Snack bars and canteens on our books cut chips with knives or send back bench cutters that bend or rust. We want a hand-operated french fry cutter that presses a whole potato through a grid of blades.

1. Volume: 3,000 a year.
2. It takes whole potatoes up to 70 mm thick and 120 mm long. It comes with three cuts, giving square sticks of about 7, 9 and 13 mm, each within 1 mm.
3. One cook prepares 50 kg an hour from potatoes of about 150 g.
4. An average potato needs 180 N of push. The hand should need no more than 60 N over the last 100 mm of that push, whatever the potato's size.
5. A fine or dull grid can need 500 N, every day. A 200 N pull on the handle must bend nothing for good.
6. A cook changes the cut with wet hands, without tools, in under two minutes.
7. It is fixed to the bench with M8 screws. The cutter and the handle's whole movement stay within 600 mm of bench length and 200 mm of width, under a shelf 450 mm above the bench. A 40 mm deep catering tray slides under the outlet.
8. With all three cuts it weighs no more than 4.5 kg, since it is carried to the sink.
9. It lives with potato juice, starch and salt, and is washed by hand. All surfaces that touch food must meet EU 1935/2004. Food-grade oil is allowed.
10. Works cost: 60 euros at most, with all three cuts. The maker is a catering metalware shop. New tooling must pay for itself within a year, and one person does the final fitting with hand tools.

# The design

**What the potato and the cook ask for**

At 50 kg/h and 150 g each, a potato is due every 11 seconds, so each must go through in one stroke. A 120 mm potato needs at least that much open length. The hand force asks for a ratio of 180/60 = 3:1 over the last 100 mm.

There are two load cases: 500 N of thrust as daily duty, and 200 N at the grip as the hard pull.

**Choosing the layout**

| Choice | Taken | Rejected, and why |
|---|---|---|
| Drive | lever whose fulcrum swings on links | A screw with 5 mm lead needs 30 turns for a 151 mm stroke. A lever on a fixed pivot 108 mm below the pusher pin needs a slot, in which the pin slides 24 mm under load. |
| Guide | two rods beside the trough | A pusher guided only by the trough can lift, and the lever lifts it with up to 254 N. |
| Bed | 90° V, grid standing on its corner | On a flat bed 81 mm wide, a 50 mm potato can lie 15 mm to one side. |
| Change of cut | complete grids | Loose blades mean handling up to 22 sharp strips with wet hands. |
| Grid metal | aluminium | Three sets hold about 250 cm³ of metal. Steel would add 1.3 kg and break the mass limit. |

The V has a price: a 50 mm potato lies 22 mm below the pusher's axis.

**A lever that fits under the shelf**

The carriage pin runs level with the rods, 128 mm above the bench. The grip is 283 mm from it and passes about 420 mm above the bench, leaving about 30 mm for knuckles. A 300 mm arm would put the grip's top at about 436 mm and the knuckles against the shelf.

The lever's tail passes through a slot in the trough, and two 88 mm links tie it to the front stand. The lever swings 88° for the 151 mm stroke. The ratio over the last 100 mm is lowest near their start: the grip is 397 mm from the lever's instant centre and the pin 116.5 mm, so 397/116.5 = 3.4, and 180/3.4 = 53 N without friction.

At the end of the stroke a 200 N pull gives about 930 N of thrust and 785 N in the links. That is 785 N x 0.101 m = 79 Nm in the lever at the crank. The 22 x 12 x 2 mm tube has a section modulus of about 472 mm³, so it sees 168 MPa against a yield of 205 MPa. But the 3 mm weld vent under the crank cuts the modulus to about 392 mm³, which makes 202 MPa before any notch effect: the lever needs a thicker wall, or the crank another vent.

**Where the thrust goes**

The blades press on the frame's lip. Wing nuts hold the frame on the M8 rod ends, which are screwed into the front stand, and the links pull on the same stand. Most of the thrust therefore closes within that one casting, and the bench takes roughly the hand force. At 200 N and 410 mm height this is 82 Nm, far more than 4 kg can hold down, so the bench screws are essential.

The rods are 9.9 mm thick. At mid-span the lift bends each with 127 N x 210 mm / 4 = 6.7 Nm, or 70 MPa. A low potato adds at most 930 N x 22 mm / 2 = 10.2 Nm, which makes 177 MPa, still below the yield of 205. The 6.3 mm thread reliefs, preloaded by 6 Nm of tightening, are still to be worked out. Acetal bushes 44 mm long, with 0.1 mm of play, keep the pusher square.

**Fingers between blades**

The window is 81 mm square, divided into 12, 9 or 6 cells: pitches of 6.75, 9 and 13.5 mm. The blades are 0.5, 0.6 and 0.8 mm thick. Two rows cross in half-depth notches, each ending in a 2 mm round eye.

The pusher's fingers go 0.8 mm beyond the blades' backs, so no stub stays in the cells they enter. The corner cells have no finger, so a stub can stay in the lowest one until the next potato pushes it out. The groove floors stop 1.2 mm short of the edges. Fingers clear the blades by at least 0.65 mm per side when centred.

A holder locates the set on the rod ends with 8.1 mm holes, while the frame's 9 mm holes only clear them. The holder's flange is the only seat between the two, as its ring stops 0.5 mm short of the lip. The blades have 0.5 mm of play in the direction of the cut, which presses them on the lip.

**Spending the tooling money once**

The cost aim and the one-year payback settle the grids: one frame casting and one holder casting serve all three cuts, and only the sawn slits differ. One carriage takes all three blocks.

| Piece | Material | Process, and what it asks |
|---|---|---|
| Stands | 304 stainless | investment cast; 2.5 mm web, 3 mm rim, full 8 mm at the ears. Sheet would need welded-on bosses. |
| Carriage | 304 | investment cast; bores and clevis finished in one set-up |
| Trough | 304, 2 mm | laser cut, three bends |
| Lever, bow | 304 tube | bent; lever bends at three times the tube's depth |
| Crank, grip, pivot bosses | 304 | sawn, ends cut to fit for welding |
| Tube caps | 304, 2 mm | cut from sheet |
| Links | 304, 3 mm | stamped |
| Rods | 304 bar | turned, threaded, ground |
| Frames, holders | A356 aluminium | gravity die cast with draft, drilled; slits sawn right through |
| Blades | 420 stainless | punched, hardened, bevel ground |
| Blocks | ABS | moulded; drafted fingers, cored back |
| Bushes, spacers | acetal, phosphor bronze | turned |

Bought in stainless: cap, wing and lock nuts, washers, M6 pivot screws, M4 screws and thumb screws, 4 mm dowels and M4 inserts.

**Putting it together**

1. Weld the trough between the stands in a jig, which sets the rod holes.
2. Weld crank, bow, grip and bosses to the lever, and the tail cap last so that the tubes can breathe. Ream the pivots.
3. Lower the lever through the slot. Press the dowels and snap the bushes into the carriage, and pin it to the crank.
4. Pass the rods in from the rear, screw them into the front ears and fit the cap nuts.
5. Pin the links. Each M6 screw clamps a spacer slightly longer than the tube is thick, so the joint turns when the screw is tight.
6. Fit the block with two thumb screws.
7. Drop one row of blades into the holder, cross it with the other, and screw on the frame. Clamp the set with two wing nuts.

**Check against the brief**

| Need | Verdict |
|---|---|
| 1 Volume | processes chosen for 3,000 a year; capacity to be tested |
| 2 Potato, sticks | met: 139 mm open length, 81 mm window; 6.25, 8.4 and 12.7 mm between blades, at most 0.85 mm off with the slits' play |
| 3 50 kg/h | to be tested; one stroke per potato |
| 4 60 N at the hand | to be tested: about 55 N on oiled rods with a centred potato, and an estimated 59 N with a small, low one; dry rods need more and can miss it |
| 5 500 N daily, 200 N pull | not shown: lever at 202 MPa by its vent, to be changed; rods at 177 MPa between the stands, their reliefs and all fatigue at 500 N to be worked out; front stand, blades and welds to be tested |
| 6 Change of cut | no tools: two wing nuts, two thumb screws; time to be tested |
| 7 Bench | met: 563 mm swing length, 165 mm width, about 420 mm height; four slots for M8; grid 53 mm above the bench |
| 8 Mass | estimated at 4.0 kg, to be weighed; over my own aim of 3.5 kg |
| 9 Washing, food contact | to be tested: migration from aluminium, ABS and acetal, and salt corrosion where aluminium meets stainless |
| 10 60 euros, payback | not costed, quotes must show cost and payback; shared castings and a single carriage serve it; one-person fitting with hand tools to be tried |

Need 4 sets the length of the lever's neck. With 20 mm less, the grip would be 377 mm from the instant centre and a small, low potato would need about 62 N. The neck as drawn brings this to 62 N x 377/397 = 59 N, still to be measured because the friction is a guess. Above 60 N, the link lug must move to raise the ratio. The rods are oiled with food-grade oil after every wash. The 30 mm for knuckles under the shelf are to be tried with a large hand.

Weak spots that stay open:

- At the hard pull the lever has nothing sure in hand at its vent, and the rods only about 15% between the stands with a low potato.
- With every play to one side, finger clearance falls to an estimated 0.3 mm.
- On an empty stroke a blade may slide towards the pusher through its 0.5 mm of play, leaving 0.7 mm to the groove floors.
- The joint round the holder's ring isn't sealed, so the sets need rinsing. If starch stays in it on trial, it needs a seal.

design.py (build123d, millimetres) builds the pieces and their assembly, and ends with product, the parts list, where each made piece names the folder of its shop programs. Its other words: bodies: what moves as one, the first standing still; joins: how the copies of a body hold; joints: a tree, each at 0 in the pose drawn; holds_by: the pair that keeps a setting, or hand, or load; stops: copies that meet at the end of a range; loops: pins that close a linkage; order: each copy with the way it comes from, and how far; show: about six seconds of the product at work; beside: lies by the product; yearly: how many are made in a year; spec: the ratings, loads, sizes and flows of such a product.

FILE: design.py
"""Manual french fry cutter: a linked lever drives a pusher along two rods, through a grid of blades."""
from math import acos, atan2, cos, degrees, dist, hypot, radians, sin, sqrt, tan

from build123d import *


# Guide rods, screwed into the front ears up to their shoulders at 6 Nm. x = 0 is the inner face of the front stand.
ROD_Y, ROD_Z, SPAN = 65, 128, 210
BORE, BORE_SINK, PLAY = 10, 11, 0.1
THREAD, PITCH, RELIEF_D, RELIEF_W, CHAMFER = 8, 1.25, 6.3, 2.5, 1  # ISO metric M8
FRONT_END, REAR_END = 32, 10.5  # lengths of the threaded ends
SOCKET, SOCKET_L, PILOT, PILOT_L = 4, 4.5, 4.1, 6  # a socket for an ISO 2936 hexagon key in the rear end

STAND_T, WEB, RIM, EAR_R, CAST_R = 8, 2.5, 3, 8, 1
LEG_Y, WAIST_Z, SHOULDER_Z, WAIST_R = 53, 68, 99, 15
SOLID_Z = 90  # above this the stands keep their full thickness, to carry the ears
FOOT_L, FOOT_W, FOOT_T, FOOT_R = 165, 25, 3, 10
BOLT_X, BOLT_Y, BOLT_SLOT = 5, 69, (11, 8.5)  # for M8 bench screws
LUG_X, LUG_Z, LUG_H = 9, 60, 13  # the link lug
RECESS_D, RECESS_DEPTH = 9.5, 4  # room for the lower frame screw
PAD_W, PAD_H, PAD_Z = 12, 8, 118  # pads under the ears stop the sleeves at both ends of the stroke
SET_X, ROD_L = -STAND_T, SPAN + STAND_T  # the blade set seats on the front stand; the rods' rear shoulders lie flush with the ears

# Trough
WINDOW = 81  # the square that the blades span
VEE, LIP_Z, SHEET, SHEET_R = WINDOW / 2, 106, 2, 3  # VEE: from the pusher's axis to each flank, which runs flush into the window
APEX_Z = ROD_Z - VEE * sqrt(2)
LIP_Y = ROD_Y - EAR_R
SLOT_X, SLOT_UP, SLOT_R = (76, 200), 10, 5  # lever slot, and its reach up each flank

# Blade sets, cast solid in a low-copper alloy that is fit for food
WINDOW_R, FRAME, FRAME_R, FRAME_T = 8, 112, 10, 15
CELLS = {"fine": 12, "medium": 9, "coarse": 6}  # sold as the 7, 9 and 13 mm cuts
FLANGE, RING, RING_PLAY, ROOT_R, LEAD_IN = 3, 4, 0.3, 0.5, 0.7  # the holder's ring fills a rebate in the frame
BLADE_T = {"fine": 0.5, "medium": 0.6, "coarse": 0.8}  # fewer blades share a coarser grid's load
BLADE_H, BEVEL, EDGE_Z, EDGE_L, BLADE_L = 11, 12, 1.2, 80, 88
CROSSING, NOTCH_PLAY, EYE = 6.3, 0.2, 2  # from the edge to where the notches meet; each ends in a round eye against cracks
TANG_H, BACK_Z, SLIT_PLAY = 2.4, 9.5, 0.1  # a blunt tang at each end lies in a sawn slit and bears on the frame's lip
SEAT_RELIEF = 0.5  # the holder seats by its flange alone: its ring stays clear of the lip, and the slit floors of the tangs
RING_Z, SLIT_Z = BACK_Z - SEAT_RELIEF, BACK_Z - TANG_H - SEAT_RELIEF
TANG = (BACK_Z - TANG_H - EDGE_Z, BACK_Z - EDGE_Z)
CORNER = ROD_Y / sqrt(2)
ROD_HOLES, SCREW_HOLES = [(CORNER, CORNER), (-CORNER, -CORNER)], [(CORNER, -CORNER), (-CORNER, CORNER)]
ROD_FIT, ROD_CLEAR, ROD_SINK = 8.1, 9, 10  # the holder alone locates the set on the rods; the frame's holes clear them
SCREW, SCREW_CLEAR, SCREW_L, SCREW_SINK = 4, 4.5, 12, 6  # ISO metric M4
DRAFT, CORE_DRAFT = 2, 3

# Pusher blocks
BLOCK, BASE, FINGER, BLOCK_DRAFT = 79.5, 9, 13, 1
BLOCK_R = {"fine": 8, "medium": 10, "coarse": 15}
GROOVE = {"fine": 2.2, "medium": 2, "coarse": 2.1}
FINGER_CORE = {"fine": 0, "medium": 3.5, "coarse": 8}
BLOCK_WALL, RIB = 2.5, 2
INSERT_D, INSERT_L, INSERT_BOSS = 5, 6, 10  # the stock heat-set insert is drawn at the size of its hole; its knurl melts into the boss
PEG, PEG_L, PEG_HOLE, PEG_BOSS = 4, 10, 4.2, 8  # two dowels in the carriage locate the block
INSERTS, PEGS = [(31.5, 13.5), (-13.5, -31.5)], [(13.5, -31.5), (-13.5, 31.5)]  # on ribs that all sizes have

# Carriage
PLATE_X, PLATE, PLATE_T = 158, 79, 6  # PLATE_X: its back, with the lever open
PLATE_R, PLATE_SIDE_R = 13, 5  # the lower corner clears the open lever, and the side corners reach well onto the sleeves
PLATE_SCREWS, PLATE_PEGS = ([((a + b) / sqrt(2), (a - b) / sqrt(2)) for a, b in places] for places in (INSERTS, PEGS))
PEG_SEAT = 3.98  # reamed under size: the press fit alone keeps the ISO 2338 m6 dowels in the plate
SLEEVE_D, SLEEVE_L, SLEEVE_W = 20, 45, (33, 21)  # SLEEVE_W: at the plate and at the end
BUSH_D, BUSH_PLAY, MOUTH_D, MOUTH_L = 13, 0.05, 15.5, 3  # an acetal bush snaps into each sleeve
COLLAR_D, BARB, BARB_GAP, BUSH_END, BUSH_SLOT = 14.6, 0.4, 0.3, 0.5, (2, 9)
CLEVIS_H, CLEVIS_T, PIN_OUT = 19, 4, 25
CLEVIS_STOCK, CLEVIS_FLOOR = 0.5, 5  # the ears' inner faces are milled to slip over the spacer, and its screw draws them onto it

# Lever and handle, of flat oval tube, welded shut all round
TUBE_W, TUBE_H, TUBE_R, LEVER_WALL, HANDLE_WALL = 22, 12, 5, 2, 1.5
TAIL_X, TAIL_Z, TAIL_OVER = 97, 62, 10
TAIL, ARM, NECK, BEND_R = 61, 156, 117, 66  # lengths between the corners of the lever's centre line
TAIL_ANGLE, ARM_ANGLE, NECK_ANGLE = -1, 34.5, 60
CRANK_OVER, COPE = 11.5, 3
BOW_R, BOW_LEG = 52, 27
VENT, BOSS = 3, 11  # inner vents let the welds breathe until the tail is capped; a welded boss seals each pivot
PIVOT_THREAD, PIVOT, PIVOT_L, SPACER, SIDE_PLAY = 6, 6.2, 30, 9, 0.2  # M6 screws clamp the spacers on which the joints turn
LINK_W, LINK_T = 16, 3
GAP, BOW_DEPTH = TUBE_H + 2 * SIDE_PLAY, BOW_LEG + BOW_R + TUBE_H / 2

# Bought parts
WASHER_T, WING_NUT_H = 1.6, 8

# Spare sets: x, y and turn
SPARES = {"fine": (95, -93, 82), "coarse": (223, -159, -50)}

UP, DOWN = (Align.CENTER, Align.CENTER, Align.MIN), (Align.CENTER, Align.CENTER, Align.MAX)

# The linkage, as x and z
PIN, TAIL_PIN, LUG_PIN = (PLATE_X + PIN_OUT, ROD_Z), (TAIL_X, TAIL_Z), (LUG_X, LUG_Z)
LINK = dist(LUG_PIN, TAIL_PIN)
CRANK = (ROD_Z - TAIL_Z) * cos(radians(ARM_ANGLE)) - (PIN[0] - TAIL_X) * sin(radians(ARM_ANGLE)) + TAIL * sin(radians(ARM_ANGLE - TAIL_ANGLE))
PAD_L = SPAN - PLATE_X - SLEEVE_L
STROKE = PLATE_X - PAD_L  # from pad to pad; the fingers pass the blades' backs, and the floors of the grooves stop 1.2 short of the edges


def link_angle(x):
    """Slope of the links, in radians, when the carriage pin stands at x."""
    reach = dist(LUG_PIN, (x, ROD_Z))
    return atan2(ROD_Z - LUG_Z, x - LUG_X) - acos((reach**2 + LINK**2 - dist(PIN, TAIL_PIN) ** 2) / (2 * reach * LINK))


def lever_angle(x):
    """Slope from the tail pin to the carriage pin, in radians."""
    return atan2(ROD_Z - LUG_Z - LINK * sin(link_angle(x)), x - LUG_X - LINK * cos(link_angle(x)))


SWING = degrees(lever_angle(PIN[0] - STROKE) - lever_angle(PIN[0]))
LINK_SWING = degrees(link_angle(PIN[0]) - min(link_angle(PIN[0] - s) for s in range(STROKE)))


def blade_places(size):
    return [WINDOW * (k / CELLS[size] - 0.5) for k in range(1, CELLS[size])]


def stand_casting(front):
    """Web, rim, ears, stop pads and foot; the front stand has the link lug too."""
    flank, outside = LIP_Z - APEX_Z, ROD_Y + EAR_R
    half = [(LEG_Y, 0), (LEG_Y, WAIST_Z), (outside, SHOULDER_Z), (outside, LIP_Z), (flank, LIP_Z)]
    corners = [*half, (0, APEX_Z), *[(-y, z) for y, z in reversed(half)]]
    with BuildPart() as stand:
        with BuildSketch(Plane.YZ) as outline:
            Polygon(*corners, align=None)
            with Locations((-ROD_Y, LIP_Z), (ROD_Y, LIP_Z)):
                Rectangle(2 * EAR_R, ROD_Z - LIP_Z, align=(Align.CENTER, Align.MIN))
            with Locations((-ROD_Y, ROD_Z), (ROD_Y, ROD_Z)):
                Circle(EAR_R)
            fillet([v for v in outline.vertices() if v.Y in (WAIST_Z, SHOULDER_Z)], WAIST_R)
            fillet([v for v in outline.vertices() if abs(v.X) < flank + 1], SHEET_R)
        extrude(amount=-STAND_T)
        fillet([e for e in stand.edges().filter_by(Axis.X, reverse=True) if e.center().Z > 0], CAST_R)
        with BuildSketch(Plane.YZ) as pocket:
            Polygon(*corners, align=None)
            offset(amount=-RIM, kind=Kind.INTERSECTION)
            split(bisect_by=Plane.XZ.offset(-SOLID_Z))
            fillet(pocket.vertices(), RIM / 2)
        extrude(amount=WEB - STAND_T, mode=Mode.SUBTRACT)
        fillet(stand.faces().filter_by(Plane.YZ).sort_by(Axis.X)[1].edges(), CAST_R)
        with BuildSketch() as foot:
            with Locations((FOOT_W / 2 - STAND_T, 0)):
                RectangleRounded(FOOT_W, FOOT_L, FOOT_R)
            with Locations((BOLT_X, -BOLT_Y), (BOLT_X, BOLT_Y)):
                SlotOverall(*BOLT_SLOT, rotation=90, mode=Mode.SUBTRACT)
        extrude(amount=FOOT_T)
        with BuildSketch(Plane.YZ):
            with Locations((-ROD_Y, PAD_Z), (ROD_Y, PAD_Z)):
                RectangleRounded(PAD_W, PAD_H, 2 * CAST_R)
        extrude(amount=PAD_L)
        if front:
            with BuildSketch(Plane.XZ):
                with Locations(LUG_PIN):
                    Circle(LUG_H / 2)
                    Rectangle(LUG_X + STAND_T, LUG_H, align=(Align.MAX, Align.CENTER))
                with Locations((0, LUG_Z)):
                    Rectangle(STAND_T - CAST_R, APEX_Z + CAST_R - LUG_Z, align=(Align.MAX, Align.MIN))  # ties the lug to the rim
            extrude(amount=TUBE_H / 2, both=True)
            with Locations(Plane((-STAND_T, 0, ROD_Z - ROD_Y), z_dir=(-1, 0, 0))):
                Hole(RECESS_D / 2, RECESS_DEPTH)
    return stand.part


def make_front_stand():
    with BuildPart() as stand:
        add(stand_casting(front=True))
        with Locations(*[Plane.YZ * Pos(y, ROD_Z) for y in (-ROD_Y, ROD_Y)]):
            Hole(THREAD / 2)
        with Locations(Plane.XZ * Pos(*LUG_PIN)):
            Hole(SPACER / 2)
    return stand.part


def make_rear_stand():
    with BuildPart() as stand:
        add(stand_casting(front=False))
        with Locations(*[Plane((-STAND_T, y, ROD_Z), z_dir=(-1, 0, 0)) for y in (-ROD_Y, ROD_Y)]):
            CounterSinkHole(BORE / 2, BORE_SINK / 2, counter_sink_angle=90)
    return stand.part


def make_trough():
    """A V with two level lips; the origin is the V's inner apex."""
    flank = LIP_Z - APEX_Z
    with BuildPart() as trough:
        with BuildSketch(Plane.YZ) as section:
            under = flank + SHEET * (sqrt(2) - 1)
            half = [(under, flank - SHEET), (LIP_Y, flank - SHEET), (LIP_Y, flank), (flank, flank)]
            Polygon((0, -SHEET * sqrt(2)), *half, (0, 0), *[(-y, z) for y, z in reversed(half)], align=None)
            for y, z, radius in ((0, 0, SHEET_R), (0, -SHEET * sqrt(2), SHEET_R + SHEET), (under, flank - SHEET, SHEET_R), (flank, flank, SHEET_R + SHEET)):
                fillet([v for v in section.vertices() if hypot(abs(v.X) - y, v.Y - z) < 0.01], radius)
        extrude(amount=SPAN)
        for side in (-1, 1):
            with BuildSketch(Plane((sum(SLOT_X) / 2, 0, 0), (1, 0, 0), (0, side, 1))):
                RectangleRounded(SLOT_X[1] - SLOT_X[0], 2 * SLOT_UP, SLOT_R)
            extrude(amount=SHEET + SHEET_R, both=True, mode=Mode.SUBTRACT)
    return trough.part


def rod_end(length):
    """Radius and distance from the shoulder: thread relief and thread."""
    root, crest = RELIEF_D / 2, THREAD / 2
    return [((BORE - PLAY) / 2, 0), (root, 0), (root, RELIEF_W), (crest, RELIEF_W), (crest, length - CHAMFER), (crest - CHAMFER, length), (0, length)]


def make_rod():
    with BuildPart() as rod:
        with BuildSketch(Plane.XZ):
            Polygon(*[(r, -z) for r, z in reversed(rod_end(FRONT_END))], *[(r, ROD_L + z) for r, z in rod_end(REAR_END)], align=None)
        revolve(axis=Axis.Z)
        with BuildSketch(Plane.XY.offset(ROD_L + REAR_END)):
            RegularPolygon(SOCKET / 2, 6, major_radius=False)
        extrude(amount=-SOCKET_L, mode=Mode.SUBTRACT)
        with Locations((0, 0, ROD_L + REAR_END)):
            Hole(PILOT / 2, PILOT_L)
    return rod.part


def carriage_casting():
    """Plate, two tapered sleeves and a clevis. z runs back along the rods from the back of the plate, and x from rod to rod."""
    with BuildPart() as carriage:
        with BuildSketch() as plate:
            Rectangle(PLATE, PLATE, rotation=45)
            fillet([v for v in plate.vertices() if abs(v.X) < 1], PLATE_R)
            fillet([v for v in plate.vertices() if abs(v.Y) < 1], PLATE_SIDE_R)
        extrude(amount=-PLATE_T)
        with BuildSketch(Plane.YZ.offset(GAP / 2 - CLEVIS_STOCK), Plane.YZ.offset(-GAP / 2 - CLEVIS_T)):
            Rectangle(CLEVIS_H, PIN_OUT, align=(Align.CENTER, Align.MIN))
            with Locations((0, PIN_OUT)):
                Circle(CLEVIS_H / 2)
        extrude(amount=CLEVIS_T + CLEVIS_STOCK)
        fillet([e for wire in carriage.faces().filter_by(Plane.XY).sort_by(Axis.Z)[-1].inner_wires() for e in wire.edges()], CAST_R)
        outer = ROD_Y + SLEEVE_D / 2
        for side in (-1, 1):
            for z, width in zip((0, SLEEVE_L), SLEEVE_W):
                with BuildSketch(Plane.XY.offset(z)):
                    with Locations((side * (outer - width / 2), 0)):
                        SlotOverall(width, SLEEVE_D)
            loft(ruled=True)
        fillet([e for face in carriage.faces().filter_by(Plane.XY).group_by(Axis.Z)[-1] for e in face.edges()], CAST_R)
        with Locations(*[(x, 0, z) for x in (-ROD_Y, ROD_Y) for z in (0, SLEEVE_L - MOUTH_L)]):
            Cylinder(MOUTH_D / 2, MOUTH_L, align=UP, mode=Mode.SUBTRACT)
    return carriage.part


def make_carriage():
    with BuildPart() as carriage:
        add(carriage_casting())
        with Locations((0, 0, CLEVIS_FLOOR)):
            Box(GAP + PLAY, 2 * CLEVIS_H, SLEEVE_L, align=UP, mode=Mode.SUBTRACT)
        with GridLocations(2 * ROD_Y, 0, 2, 1):
            Hole(BUSH_D / 2)
        with Locations(*PLATE_SCREWS):
            Hole(SCREW_CLEAR / 2)
        with Locations(*PLATE_PEGS):
            Hole(PEG_SEAT / 2)
        with Locations(Plane.YZ * Pos(0, PIN_OUT, -GAP / 2 - CLEVIS_T)):
            Cylinder(PIVOT / 2, 2 * ROD_Y, align=UP, mode=Mode.SUBTRACT)  # the pin's hole is drilled through the far sleeve
    return carriage.part


def make_bush():
    """A collar at the rear and four barbed arms at the front, which the rod keeps from springing in."""
    r, barb_z, collar_z = (BUSH_D - BUSH_PLAY) / 2, MOUTH_L - BARB_GAP, SLEEVE_L - MOUTH_L
    with BuildPart() as bush:
        with BuildSketch(Plane.XZ):
            Polygon((BORE / 2, BUSH_END), (BUSH_D / 2 - BARB, BUSH_END), (BUSH_D / 2 + BARB, barb_z - BARB), (BUSH_D / 2 + BARB, barb_z), (r, barb_z),
                    (r, collar_z), (COLLAR_D / 2, collar_z), (COLLAR_D / 2, SLEEVE_L - BUSH_END), (BORE / 2, SLEEVE_L - BUSH_END), align=None)
        revolve(axis=Axis.Z)
        chamfer(bush.faces().sort_by(Axis.Z)[-1].inner_wires()[0].edges(), (BORE_SINK - BORE) / 2)  # leads the rod in
        with BuildSketch(Plane.XY.offset(BUSH_END)):
            Rectangle(BUSH_SLOT[0], MOUTH_D)
            Rectangle(MOUTH_D, BUSH_SLOT[0])
        extrude(amount=BUSH_SLOT[1], mode=Mode.SUBTRACT)
    return bush.part


def make_block(size):
    """A finger for each cell but the corners, on a base that is cored out from the back."""
    count, pitch = CELLS[size], WINDOW / CELLS[size]
    cells = [c for c in GridLocations(pitch, pitch, count, count).local_locations if min(abs(c.position.X), abs(c.position.Y)) < WINDOW / 2 - pitch]
    with BuildPart() as finger:
        with BuildSketch(Plane.XY.offset(BASE)):
            Rectangle(pitch - GROOVE[size], pitch - GROOVE[size])
        extrude(amount=FINGER, taper=BLOCK_DRAFT)
    with BuildSketch() as bosses:
        for places, d in ((INSERTS, INSERT_BOSS), (PEGS, PEG_BOSS)):
            with Locations(*places):
                Circle(d / 2)
    with BuildPart() as block:
        with BuildSketch():
            RectangleRounded(BLOCK, BLOCK, BLOCK_R[size])
        extrude(amount=BASE, taper=BLOCK_DRAFT)
        with BuildSketch():
            RectangleRounded(BLOCK - 2 * BLOCK_WALL, BLOCK - 2 * BLOCK_WALL, BLOCK_R[size] - BLOCK_WALL)
            with Locations(*[(at, at) for at in blade_places("coarse" if size == "fine" else size)]):  # ribs under the grooves
                Rectangle(RIB, 2 * BLOCK, mode=Mode.SUBTRACT)
                Rectangle(2 * BLOCK, RIB, mode=Mode.SUBTRACT)
            add(bosses.sketch, mode=Mode.SUBTRACT)
        extrude(amount=BASE - BLOCK_WALL, taper=BLOCK_DRAFT, mode=Mode.SUBTRACT)
        with Locations(*cells):
            add(finger.part)
        for places, d in ((INSERTS, INSERT_D), (PEGS, PEG_HOLE)):
            with Locations(*places):
                Cylinder(d / 2, INSERT_L + 1, align=UP, mode=Mode.SUBTRACT)
        if FINGER_CORE[size]:
            with BuildSketch(Plane.XY.offset(BASE - BLOCK_WALL)):
                with Locations(*cells):
                    Circle(FINGER_CORE[size] / 2)
                add(bosses.sketch, mode=Mode.SUBTRACT)
            extrude(amount=FINGER, taper=BLOCK_DRAFT, mode=Mode.SUBTRACT)
    return block.part


def holder_casting():
    """A flange with a raised ring. z runs the way the sticks go, from the face that looks at the pusher."""
    with BuildPart() as holder:
        with BuildSketch():
            RectangleRounded(FRAME, FRAME, FRAME_R)
        extrude(amount=FLANGE, taper=DRAFT)
        with BuildSketch(Plane.XY.offset(FLANGE)):
            RectangleRounded(WINDOW + 2 * RING, WINDOW + 2 * RING, WINDOW_R + RING)
        extrude(amount=RING_Z - FLANGE, taper=DRAFT)
        flange, top = holder.faces().filter_by(Plane.XY).sort_by(Axis.Z)[1:]
        fillet(flange.inner_wires()[0].edges() + top.edges(), ROOT_R)
        with BuildSketch(Plane.XY.offset(LEAD_IN)) as window:
            RectangleRounded(WINDOW, WINDOW, WINDOW_R)
        extrude(amount=RING_Z, taper=-CORE_DRAFT, mode=Mode.SUBTRACT)
        extrude(window.sketch, amount=-LEAD_IN, taper=-45, mode=Mode.SUBTRACT)
    return holder.part


def make_holder(size):
    with BuildPart() as holder:
        add(holder_casting())
        with BuildSketch(Plane.XY.offset(SLIT_Z)):
            with Locations(*[(at, at) for at in blade_places(size)]):
                Rectangle(BLADE_T[size] + SLIT_PLAY, 2 * FRAME)
                Rectangle(2 * FRAME, BLADE_T[size] + SLIT_PLAY)
        extrude(amount=BLADE_H, mode=Mode.SUBTRACT)
        with Locations(*[Pos(at) * Rot(X=180) for at in ROD_HOLES]):
            CounterSinkHole(ROD_FIT / 2, ROD_FIT / 2 + LEAD_IN, counter_sink_angle=90)
        with Locations(*SCREW_HOLES):
            Hole(SCREW_CLEAR / 2)
    return holder.part


def frame_casting():
    """A solid ring with a rebate for the holder's ring; its lip bears the blades' tangs."""
    with BuildPart() as frame:
        with BuildSketch(Plane.XY.offset(FLANGE)):
            RectangleRounded(FRAME, FRAME, FRAME_R)
        extrude(amount=FRAME_T - FLANGE, taper=DRAFT)
        with BuildSketch(Plane.XY.offset(BACK_Z)):
            RectangleRounded(WINDOW + 1, WINDOW + 1, WINDOW_R)
        extrude(amount=FRAME_T - BACK_Z, taper=-2 * CORE_DRAFT, mode=Mode.SUBTRACT)
        with BuildSketch(Plane.XY.offset(FLANGE)):
            RectangleRounded(WINDOW, WINDOW, WINDOW_R)
            offset(amount=RING + RING_PLAY)
        extrude(amount=BACK_Z - FLANGE, taper=DRAFT, mode=Mode.SUBTRACT)
        joint, lip, _ = frame.faces().filter_by(Plane.XY).sort_by(Axis.Z)
        fillet(joint.inner_wires()[0].edges() + lip.outer_wire().edges(), ROOT_R)
        fillet(frame.faces().sort_by(Axis.Z)[-1].edges(), CAST_R)
    return frame.part


def make_frame():
    with BuildPart() as frame:
        add(frame_casting())
        for holes, d, sink in ((ROD_HOLES, ROD_CLEAR, ROD_SINK), (SCREW_HOLES, SCREW, SCREW_SINK)):
            with Locations(*[(x, y, FRAME_T) for x, y in holes]):
                CounterSinkHole(d / 2, sink / 2, counter_sink_angle=90)
    return frame.part


def notches(size, upper):
    """Upper blades are notched from the edge, lower ones from the back."""
    way = -1 if upper else 1
    with BuildSketch() as cuts:
        with Locations(*[(at, CROSSING + way * (EYE - NOTCH_PLAY) / 2) for at in blade_places(size)]):
            Circle(EYE / 2)
            Rectangle(BLADE_T[size] + NOTCH_PLAY, BLADE_H, align=(Align.CENTER, Align.MAX if upper else Align.MIN))
    return cuts.sketch


def make_blade(size, upper):
    """The edge lies on y = 0, bevelled on both sides."""
    t = BLADE_T[size]
    with BuildPart() as blade:
        with BuildSketch(Plane.YZ):
            rise = t / 2 / tan(radians(BEVEL))
            Polygon((0, 0), (rise, -t / 2), (BLADE_H, -t / 2), (BLADE_H, t / 2), (rise, t / 2), align=None)
        extrude(amount=EDGE_L / 2, both=True)
        with Locations((0, sum(TANG) / 2)):
            Box(BLADE_L, TANG[1] - TANG[0], t)
        extrude(notches(size, upper), amount=t, both=True, mode=Mode.SUBTRACT)
    return blade.part


def oval(wall=0):
    """The tube's section; without a wall, its outline."""
    with BuildSketch() as section:
        RectangleRounded(TUBE_W, TUBE_H, TUBE_R)
        if wall:
            RectangleRounded(TUBE_W - 2 * wall, TUBE_H - 2 * wall, TUBE_R - wall, mode=Mode.SUBTRACT)
    return section.sketch


# The lever's own plane is XY, with the tail pin at the origin.
KNEE = Pos(TAIL, 0) * Rot(Z=ARM_ANGLE - TAIL_ANGLE)
NECK_END = KNEE * Pos(ARM, 0) * Rot(Z=NECK_ANGLE - ARM_ANGLE) * Pos(NECK, 0)
CRANK_L = CRANK + CRANK_OVER - TUBE_W / 2  # above the lever's back

CRANK_FOOT = KNEE * Pos(sqrt(dist(PIN, TAIL_PIN) ** 2 - (CRANK - TAIL * sin(radians(ARM_ANGLE - TAIL_ANGLE))) ** 2) - TAIL * cos(radians(ARM_ANGLE - TAIL_ANGLE)), TUBE_W / 2)

def make_lever():
    with BuildPart() as lever:
        with BuildLine():
            FilletPolyline((-TAIL_OVER, 0), KNEE.position, (KNEE * Pos(ARM, 0)).position, (NECK_END * Pos(COPE, 0)).position, radius=BEND_R)
        with BuildSketch(Plane.YZ.offset(-TAIL_OVER)):
            add(oval(LEVER_WALL))
        sweep()
        with BuildSketch(NECK_END * Pos(TUBE_H / 2, 0) * Rot(Z=90)):
            add(oval())
        extrude(amount=TUBE_H, both=True, mode=Mode.SUBTRACT)  # coped to the bow
        Hole(BOSS / 2)
        with Locations(CRANK_FOOT * Rot(X=-90)):
            Hole(VENT / 2, TUBE_W / 2)  # weld vent from the crank
    return lever.part


def make_crank():
    """z rises from the lever's back."""
    with BuildPart() as crank:
        with BuildSketch(Plane.XY.offset(-COPE)):
            add(oval(LEVER_WALL))
        extrude(amount=CRANK_L + COPE)
        with BuildSketch(Plane.YZ * Pos(0, -TUBE_W / 2) * Rot(Z=90)):
            add(oval())
        extrude(amount=TUBE_W, both=True, mode=Mode.SUBTRACT)  # coped to the lever
        with Locations(Plane.XZ * Pos(0, CRANK_L - CRANK_OVER)):
            Hole(BOSS / 2)
    return crank.part


def make_crank_cap():
    with BuildPart() as cap:
        add(oval().faces())
        extrude(amount=SHEET)
    return cap.part


def make_pivot_boss():
    return make_ring(BOSS, SPACER, TUBE_H)


MITRES = [Plane((0, side * BOW_R, 0), z_dir=(1, -side, 0)) for side in (-1, 1)]  # their normals point into the grip


def make_bow():
    """A U that opens toward +x, about the middle of the grip."""
    with BuildPart() as bow:
        with BuildLine():
            Line((TUBE_H / 2, BOW_R), (-BOW_LEG, BOW_R))
            CenterArc((-BOW_LEG, 0), BOW_R, 90, 180)
            Line((-BOW_LEG, -BOW_R), (TUBE_H / 2, -BOW_R))
        with BuildSketch(Plane((TUBE_H / 2, BOW_R, 0), (0, 0, 1), (1, 0, 0))):
            add(oval(HANDLE_WALL))
        sweep()
        for mitre in MITRES:
            with Locations(mitre):
                Box(2 * TUBE_W, 2 * TUBE_W, TUBE_H, align=UP, mode=Mode.SUBTRACT)
        with Locations(Plane.YZ.offset(-BOW_DEPTH)):
            Cylinder(VENT / 2, TUBE_H, mode=Mode.SUBTRACT)  # weld vent into the lever
    return bow.part


def make_grip():
    with BuildPart() as grip:
        with BuildSketch(Plane((0, 0, 0), (0, 0, 1), (0, 1, 0))):
            add(oval(HANDLE_WALL))
        extrude(amount=BOW_R + TUBE_H, both=True)
        for mitre in MITRES:
            split(bisect_by=mitre)
    return grip.part


def make_link():
    with BuildPart() as link:
        with BuildSketch():
            SlotCenterToCenter(LINK, LINK_W)
            with GridLocations(LINK, 0, 2, 1):
                Circle(PIVOT / 2, mode=Mode.SUBTRACT)
        extrude(amount=LINK_T / 2, both=True)
    return link.part


def make_spacer():
    """Slightly longer than the tube is thick, so that the joint turns when its screw is tight."""
    return make_ring(SPACER - PLAY, PIVOT, GAP)


def make_ring(outside, inside, height, align=UP):
    with BuildPart() as ring:
        Cylinder(outside / 2, height, align=align)
        Cylinder(inside / 2, height, align=align, mode=Mode.SUBTRACT)
    return ring.part


# Bought parts
def make_cap_nut():
    with BuildPart() as nut:
        with BuildSketch():
            RegularPolygon(6.5, 6, major_radius=False)
        extrude(amount=6.4)
        Cylinder(6.15, 16, align=UP)
        fillet(nut.edges().sort_by(Axis.Z)[-1], 6)
        Cylinder(THREAD / 2, 9.6, align=UP, mode=Mode.SUBTRACT)
    return nut.part


def make_lock_nut():
    with BuildPart() as nut:
        with BuildSketch():
            RegularPolygon(5, 6, major_radius=False)
        extrude(amount=5.2)
        Cone(5, 4, 7, align=UP)
        Hole(PIVOT_THREAD / 2)
    return nut.part


def make_wing_nut():
    with BuildPart() as nut:
        with BuildSketch(Plane.XZ) as wing:
            Polygon((5, 1), (16.5, 8.5), (15, 16), (8.5, 15), (5, WING_NUT_H), align=None)
            fillet(wing.vertices().filter_by_position(Axis.X, 6, 17), 3)
            mirror(about=Plane.YZ)
        extrude(amount=1.5, both=True)
        Cone(7.5, 6, WING_NUT_H, align=UP)
        Hole(THREAD / 2)
    return nut.part


def make_pivot_screw():
    with BuildPart() as screw:
        Cylinder(5.25, 3.3, align=UP)
        fillet(screw.edges().sort_by(Axis.Z)[-1], 2.8)
        with BuildSketch(Plane.XY.offset(3.3)):
            RegularPolygon(2, 6, major_radius=False)
        extrude(amount=-2.1, mode=Mode.SUBTRACT)
        Cylinder(PIVOT_THREAD / 2, PIVOT_L, align=DOWN)
    return screw.part


def make_block_screw():
    """A knurled thumb screw, clear of the clevis and its nut, so that a change of size needs no tool."""
    with BuildPart() as screw:
        Cylinder(4, 6, align=UP)
        with Locations((0, 0, 6)):
            Cylinder(8, 3.5, align=UP)
        chamfer(screw.edges().sort_by(Axis.Z)[-1], 0.5)
        Cylinder(SCREW / 2, SCREW_L, align=DOWN)
    return screw.part


def make_peg():
    with BuildPart() as peg:
        Cylinder(PEG / 2, PEG_L, align=UP)
        chamfer(peg.edges().filter_by(GeomType.CIRCLE), 0.4)
    return peg.part


def make_pan_screw():
    with BuildPart() as screw:
        Cylinder(4, 3.1, align=UP)
        fillet(screw.edges().sort_by(Axis.Z)[-1], 1.7)
        with BuildSketch(Plane.XY.offset(3.1)):
            Rectangle(4.4, 1)
            Rectangle(1, 4.4)
        extrude(amount=-2, mode=Mode.SUBTRACT)
        Cylinder(SCREW / 2, SCREW_L, align=DOWN)
    return screw.part


if __name__ == "__main__":
    rod, link, frame, pan_screw, pivot_screw = make_rod(), make_link(), make_frame(), make_pan_screw(), make_pivot_screw()
    cap_nut, wing_nut, lock_nut = make_cap_nut(), make_wing_nut(), make_lock_nut()
    washer, rod_washer, insert = make_ring(12, 6.4, WASHER_T), make_ring(16, 8.4, WASHER_T), make_ring(INSERT_D, SCREW, INSERT_L, DOWN)
    bush, spacer, block_screw, peg, boss, cap = make_bush(), make_spacer(), make_block_screw(), make_peg(), make_pivot_boss(), make_crank_cap()

    def on_rods(x, way):
        return [Plane((x, y, ROD_Z), (0, 1, -1), (way, 0, 0)).location for y in (-ROD_Y, ROD_Y)]

    def across(pin, y, way):
        return Plane((pin[0], y, pin[1]), (1, 0, 0), (0, way, 0)).location

    def on_corner(x):
        return Plane((x, 0, ROD_Z), (0, 1, 1), (-1, 0, 0)).location

    blocks = {"medium": on_corner(PLATE_X - PLATE_T)} | {size: Pos(x, y) * Rot(Z=turn) for size, (x, y, turn) in SPARES.items()}
    sets = {"medium": on_corner(SET_X)} | {size: blocks[size] * Pos(Z=BASE - EDGE_Z) for size in SPARES}

    def blades(size, upper):
        blade = make_blade(size, upper)
        return [sets[size] * Rot(Z=90 * upper) * Pos(0, at, EDGE_Z) * Rot(X=90) * blade for at in blade_places(size)]

    carriage = Plane((PLATE_X, 0, ROD_Z), (0, 1, 0), (1, 0, 0)).location
    lever = across(TAIL_PIN, 0, -1) * Rot(Z=TAIL_ANGLE)
    crank = Pos(PIN[0], 0, ROD_Z) * Rot(Y=-ARM_ANGLE) * Pos(Z=CRANK_OVER - CRANK_L)
    handle = lever * NECK_END * Pos(BOW_DEPTH, 0) * Rot(X=90)
    links = across(LUG_PIN, 0, -1) * Rot(Z=degrees(link_angle(PIN[0]))) * Pos(LINK / 2, 0)
    clevis_y, links_y = GAP / 2 + CLEVIS_T, GAP / 2 + LINK_T
    pivots = [(PIN, clevis_y, -1), (TAIL_PIN, links_y, 1), (LUG_PIN, links_y, -1)]  # place, half width, side of the head

    assembly = Compound(children=[
        Pos() * make_front_stand(),  # Front stand-1
        Pos(SPAN, 0) * Rot(Z=180) * make_rear_stand(),  # Rear stand-1
        Pos(Z=APEX_Z) * make_trough(),  # Trough-1
        *[place * rod for place in on_rods(0, 1)],  # Guide rod
        *[place * rod_washer for place in on_rods(ROD_L, 1)],  # Rod washer
        *[place * cap_nut for place in on_rods(ROD_L + WASHER_T, 1)],  # Cap nut
        *[place * wing_nut for place in on_rods(SET_X - FRAME_T, -1)],  # Wing nut
        carriage * make_carriage(),  # Carriage-1
        *[carriage * Pos(x, 0) * bush for x in (-ROD_Y, ROD_Y)],  # Bush
        *[carriage * Pos(*at, -PEG_L) * peg for at in PLATE_PEGS],  # Peg
        *[carriage * Pos(at) * block_screw for at in PLATE_SCREWS],  # Block screw
        lever * make_lever(),  # Lever-1
        crank * make_crank(),  # Crank-1
        crank * Pos(Z=CRANK_L) * cap,  # Crank cap-1
        lever * Plane((-TAIL_OVER, 0, 0), (0, 1, 0), (-1, 0, 0)).location * cap,  # Tail cap-1
        *[across(pin, -TUBE_H / 2, 1) * boss for pin in (PIN, TAIL_PIN)],  # Pivot boss
        handle * make_bow(),  # Handle bow-1
        handle * make_grip(),  # Grip-1
        *[links * Pos(Z=side * (GAP + LINK_T) / 2) * link for side in (1, -1)],  # Link
        *[across(pin, -GAP / 2, 1) * spacer for pin, y, side in pivots],  # Spacer
        *[across(pin, side * y, side) * pivot_screw for pin, y, side in pivots],  # Pivot screw
        *[across(pin, -side * y, -side) * washer for pin, y, side in pivots],  # Washer
        *[across(pin, -side * (y + WASHER_T), -side) * lock_nut for pin, y, side in pivots],  # Lock nut
        blocks["medium"] * make_block("medium"),  # Medium block-1
        blocks["fine"] * make_block("fine"),  # Fine block-1
        blocks["coarse"] * make_block("coarse"),  # Coarse block-1
        *[place * Pos(at) * Rot(X=180) * insert for place in blocks.values() for at in INSERTS],  # Insert
        sets["medium"] * make_holder("medium"),  # Medium holder-1
        sets["fine"] * make_holder("fine"),  # Fine holder-1
        sets["coarse"] * make_holder("coarse"),  # Coarse holder-1
        *blades("medium", upper=False),  # Medium lower blade
        *blades("medium", upper=True),  # Medium upper blade
        *blades("fine", upper=False),  # Fine lower blade
        *blades("fine", upper=True),  # Fine upper blade
        *blades("coarse", upper=False),  # Coarse lower blade
        *blades("coarse", upper=True),  # Coarse upper blade
        *[place * frame for place in sets.values()],  # Blade frame
        *[place * Pos(at) * Rot(X=180) * pan_screw for place in sets.values() for at in SCREW_HOLES],  # Frame screw
    ])


def copies(name, *numbers):
    return [f"{name}-{n}" for n in numbers]


def made(name, material="stainless steel 304", finish="stainless steel"):
    return {name: {"folder": name.lower().replace(" ", "_"), "material": material, "finish": finish}}


def bought(name, standard, **more):
    return {name: {"bought": standard, "material": "stainless steel 304", "finish": "stainless steel", **more}}


def set_steps(size, number):
    """Builds one blade set: two crossing rows of blades into the holder, the frame over them, two screws."""
    name, row = size.title(), range(1, CELLS[size])
    way = [0, 0, 1] if size in SPARES else [-1, 0, 0]
    return {"group": f"{size} set", "steps": [
        {"put": [f"{name} holder-1"]},
        {"put": copies(f"{name} lower blade", *row), "from": way, "travel": 15},
        {"put": copies(f"{name} upper blade", *row), "from": way, "travel": 15},
        {"put": [f"Blade frame-{number}"], "from": way, "travel": 15},
        {"put": copies("Frame screw", 2 * number - 1, 2 * number), "from": [-v for v in way], "travel": 15}]}


def block_steps(size, number):
    return {"group": f"{size} block", "steps": [
        {"put": [f"{size.title()} block-1"]},
        {"put": copies("Insert", 2 * number - 1, 2 * number), "from": [0, 0, -1] if size in SPARES else [1, 0, 0], "travel": 10}]}


def pivot_steps(number, side):
    return [{"put": [f"Pivot screw-{number}"], "from": [0, side, 0], "travel": PIVOT_L + 1},
            {"put": [f"Washer-{number}"], "from": [0, -side, 0], "travel": 15},
            {"put": [f"Lock nut-{number}"], "from": [0, -side, 0], "travel": 15}]


pieces = made("Spacer", "phosphor bronze", "bronze")
pieces |= made("Bush", "acetal (POM)", "light grey plastic")
for name in ("Front stand", "Rear stand", "Trough", "Link"):
    pieces |= made(name)
for name in ("Lever", "Crank", "Crank cap", "Pivot boss", "Handle bow", "Grip", "Guide rod", "Carriage"):
    pieces |= made(name, finish="polished stainless steel")
pieces["Tail cap"] = pieces["Crank cap"]
for name in ("Blade frame", *[f"{size.title()} holder" for size in CELLS]):
    pieces |= made(name, "aluminium A356", "polished aluminium")
for size in map(str.title, CELLS):
    pieces |= made(f"{size} block", "ABS", "#e6dfc8 plastic")
    pieces |= made(f"{size} lower blade", "stainless steel 420") | made(f"{size} upper blade", "stainless steel 420")
for name, standard in {"Cap nut": "DIN1587 M8", "Rod washer": "ISO7089 M8", "Lock nut": "ISO7040 M6", "Washer": "ISO7089 M6", "Pivot screw": f"ISO7380 M6x{PIVOT_L}",
                       "Peg": f"ISO2338 {PEG}x{PEG_L}", "Frame screw": f"ISO7045 M4x{SCREW_L}", "Insert": f"INSERT M4x{INSERT_L}"}.items():
    pieces |= bought(name, standard)
pieces |= bought("Wing nut", "wing nut M8, American form", threads=[{"male": False, "d": THREAD, "pitch": PITCH, "from": [0, 0, 0], "to": [0, 0, WING_NUT_H]}])
pieces |= bought("Block screw", f"knurled thumb screw DIN 464 M4x{SCREW_L}", threads=[{"male": True, "d": SCREW, "pitch": 0.7, "from": [0, 0, 0], "to": [0, 0, -SCREW_L]}])

FITTED_FIRST = list(enumerate(("medium", *SPARES), 1))
product = {
    "name": "French fry cutter",
    "yearly": 3000,
    "pieces": pieces,
    "bodies": {
        "frame": ["Front stand-1", "Rear stand-1", "Trough-1"],
        "pusher": ["Carriage-1", "Medium block-1", *copies("Insert", 1, 2), *copies("Block screw", 1, 2), *copies("Bush", 1, 2),
                   *copies("Peg", 1, 2), "Spacer-1", "Pivot screw-1", "Washer-1", "Lock nut-1"],
        "lever": ["Lever-1", "Crank-1", "Crank cap-1", "Tail cap-1", *copies("Pivot boss", 1, 2), "Handle bow-1", "Grip-1"],
        "links": [*copies("Link", 1, 2), *copies("Spacer", 2, 3), *copies("Pivot screw", 2, 3), *copies("Washer", 2, 3), *copies("Lock nut", 2, 3)]},
    "joins": [  # all welds are TIG; those of the caps and bosses are dressed flush
        ["Trough-1", "Front stand-1", "weld"], ["Trough-1", "Rear stand-1", "weld"],
        ["Crank-1", "Lever-1", "weld"], ["Crank cap-1", "Crank-1", "weld"], ["Handle bow-1", "Lever-1", "weld"], ["Grip-1", "Handle bow-1", "weld"],
        ["Pivot boss-1", "Crank-1", "weld"], ["Pivot boss-2", "Lever-1", "weld"], ["Tail cap-1", "Lever-1", "weld"],
        *[[bush, "Carriage-1", "snap"] for bush in copies("Bush", 1, 2)],
        *[[peg, "Carriage-1", "press"] for peg in copies("Peg", 1, 2)],
        *[[insert, f"{size.title()} block-1", "press"] for n, size in FITTED_FIRST for insert in copies("Insert", 2 * n - 1, 2 * n)],  # knurled and set hot
        *[[f"{size.title()} lower blade-{n}", f"{size.title()} block-1", "rests"] for size in SPARES for n in (1, CELLS[size] - 1)]],
    "joints": [
        {"name": "push", "type": "slide", "on": "frame", "moves": "pusher", "at": [PLATE_X, ROD_Y, ROD_Z], "axis": [-1, 0, 0], "range": [0, STROKE]},
        {"name": "lever", "type": "hinge", "on": "pusher", "moves": "lever", "at": [PIN[0], 0, ROD_Z], "axis": [0, -1, 0], "range": [0, SWING], "holds_by": "hand"},
        {"name": "links", "type": "hinge", "on": "frame", "moves": "links", "at": [LUG_X, 0, LUG_Z], "axis": [0, 1, 0], "range": [0, LINK_SWING]}],
    "loops": [{"between": ["links", "lever"], "at": [TAIL_X, 0, TAIL_Z], "axis": [0, 1, 0]}],
    "stops": [{"joint": "lever", "at": 0, "between": ["Carriage-1", "Rear stand-1"]},
              {"joint": "lever", "at": SWING, "between": ["Carriage-1", "Front stand-1"]}],
    "order": [
        {"put": ["Front stand-1"]},
        {"put": ["Trough-1"], "from": [1, 0, 0], "travel": 30},
        {"put": ["Rear stand-1"], "from": [1, 0, 0], "travel": 30},
        {"group": "lever", "steps": [
            {"put": ["Lever-1"]},
            {"put": ["Crank-1"], "from": [-sin(radians(ARM_ANGLE)), 0, cos(radians(ARM_ANGLE))], "travel": 20},
            {"put": ["Crank cap-1"], "from": [-sin(radians(ARM_ANGLE)), 0, cos(radians(ARM_ANGLE))], "travel": 20},
            {"put": ["Handle bow-1"], "from": [cos(radians(NECK_ANGLE)), 0, sin(radians(NECK_ANGLE))], "travel": 20},
            {"put": ["Grip-1"], "from": [cos(radians(NECK_ANGLE)), 0, sin(radians(NECK_ANGLE))], "travel": 20},
            {"put": copies("Pivot boss", 1, 2), "from": [0, -1, 0], "travel": 15},
            {"put": ["Tail cap-1"], "from": [-1, 0, 0], "travel": 20}]},
        {"put": ["@lever"], "from": [0, 0, 1], "travel": 100},
        {"put": copies("Spacer", 1, 2, 3), "from": [0, -1, 0], "travel": 15},
        {"group": "pusher", "steps": [
            {"put": ["Carriage-1"]},
            {"put": copies("Peg", 1, 2), "from": [-1, 0, 0], "travel": 10},
            {"put": copies("Bush", 1, 2), "from": [1, 0, 0], "travel": 50}]},
        {"put": ["@pusher"], "from": [0, 0, 1], "travel": 100},
        *pivot_steps(1, -1),
        {"put": copies("Guide rod", 1, 2), "from": [1, 0, 0], "travel": 255},
        {"put": copies("Rod washer", 1, 2), "from": [1, 0, 0], "travel": 15},
        {"put": copies("Cap nut", 1, 2), "from": [1, 0, 0], "travel": 15},
        {"put": ["Link-1"], "from": [0, -1, 0], "travel": 80},
        {"put": ["Link-2"], "from": [0, 1, 0], "travel": 80},
        *pivot_steps(2, 1), *pivot_steps(3, -1),
        block_steps("medium", 1),
        {"put": ["@medium block"], "path": [[-PEG_L, 0, 0], [0, 0, 120]]},
        {"put": copies("Block screw", 1, 2), "from": [1, 0, 0], "travel": SCREW_L + 3},
        set_steps("medium", 1),
        {"put": ["@medium set"], "from": [-1, 0, 0], "travel": 30},
        {"put": copies("Wing nut", 1, 2), "from": [-1, 0, 0], "travel": 15},
        *[step for n, size in FITTED_FIRST[1:] for step in (
            block_steps(size, n), {"put": [f"@{size} block"], "from": [0, 0, 1], "travel": 30},
            set_steps(size, n), {"put": [f"@{size} set"], "from": [0, 0, 1], "travel": 30})]],
    "show": [{"move": {"lever": SWING}, "seconds": 1.8}, {"move": {"lever": 0}, "seconds": 1.4}] * 2,
    "beside": [f"{size.title()} block-1" for size in SPARES],
    "spec": {"grams": 3500, "work": [{"drive": "lever", "by": "arm", "out": "push", "travel": STROKE, "newtons": 500}],
             "loads": [{"joint": "lever", "newtons": 200}]},
}
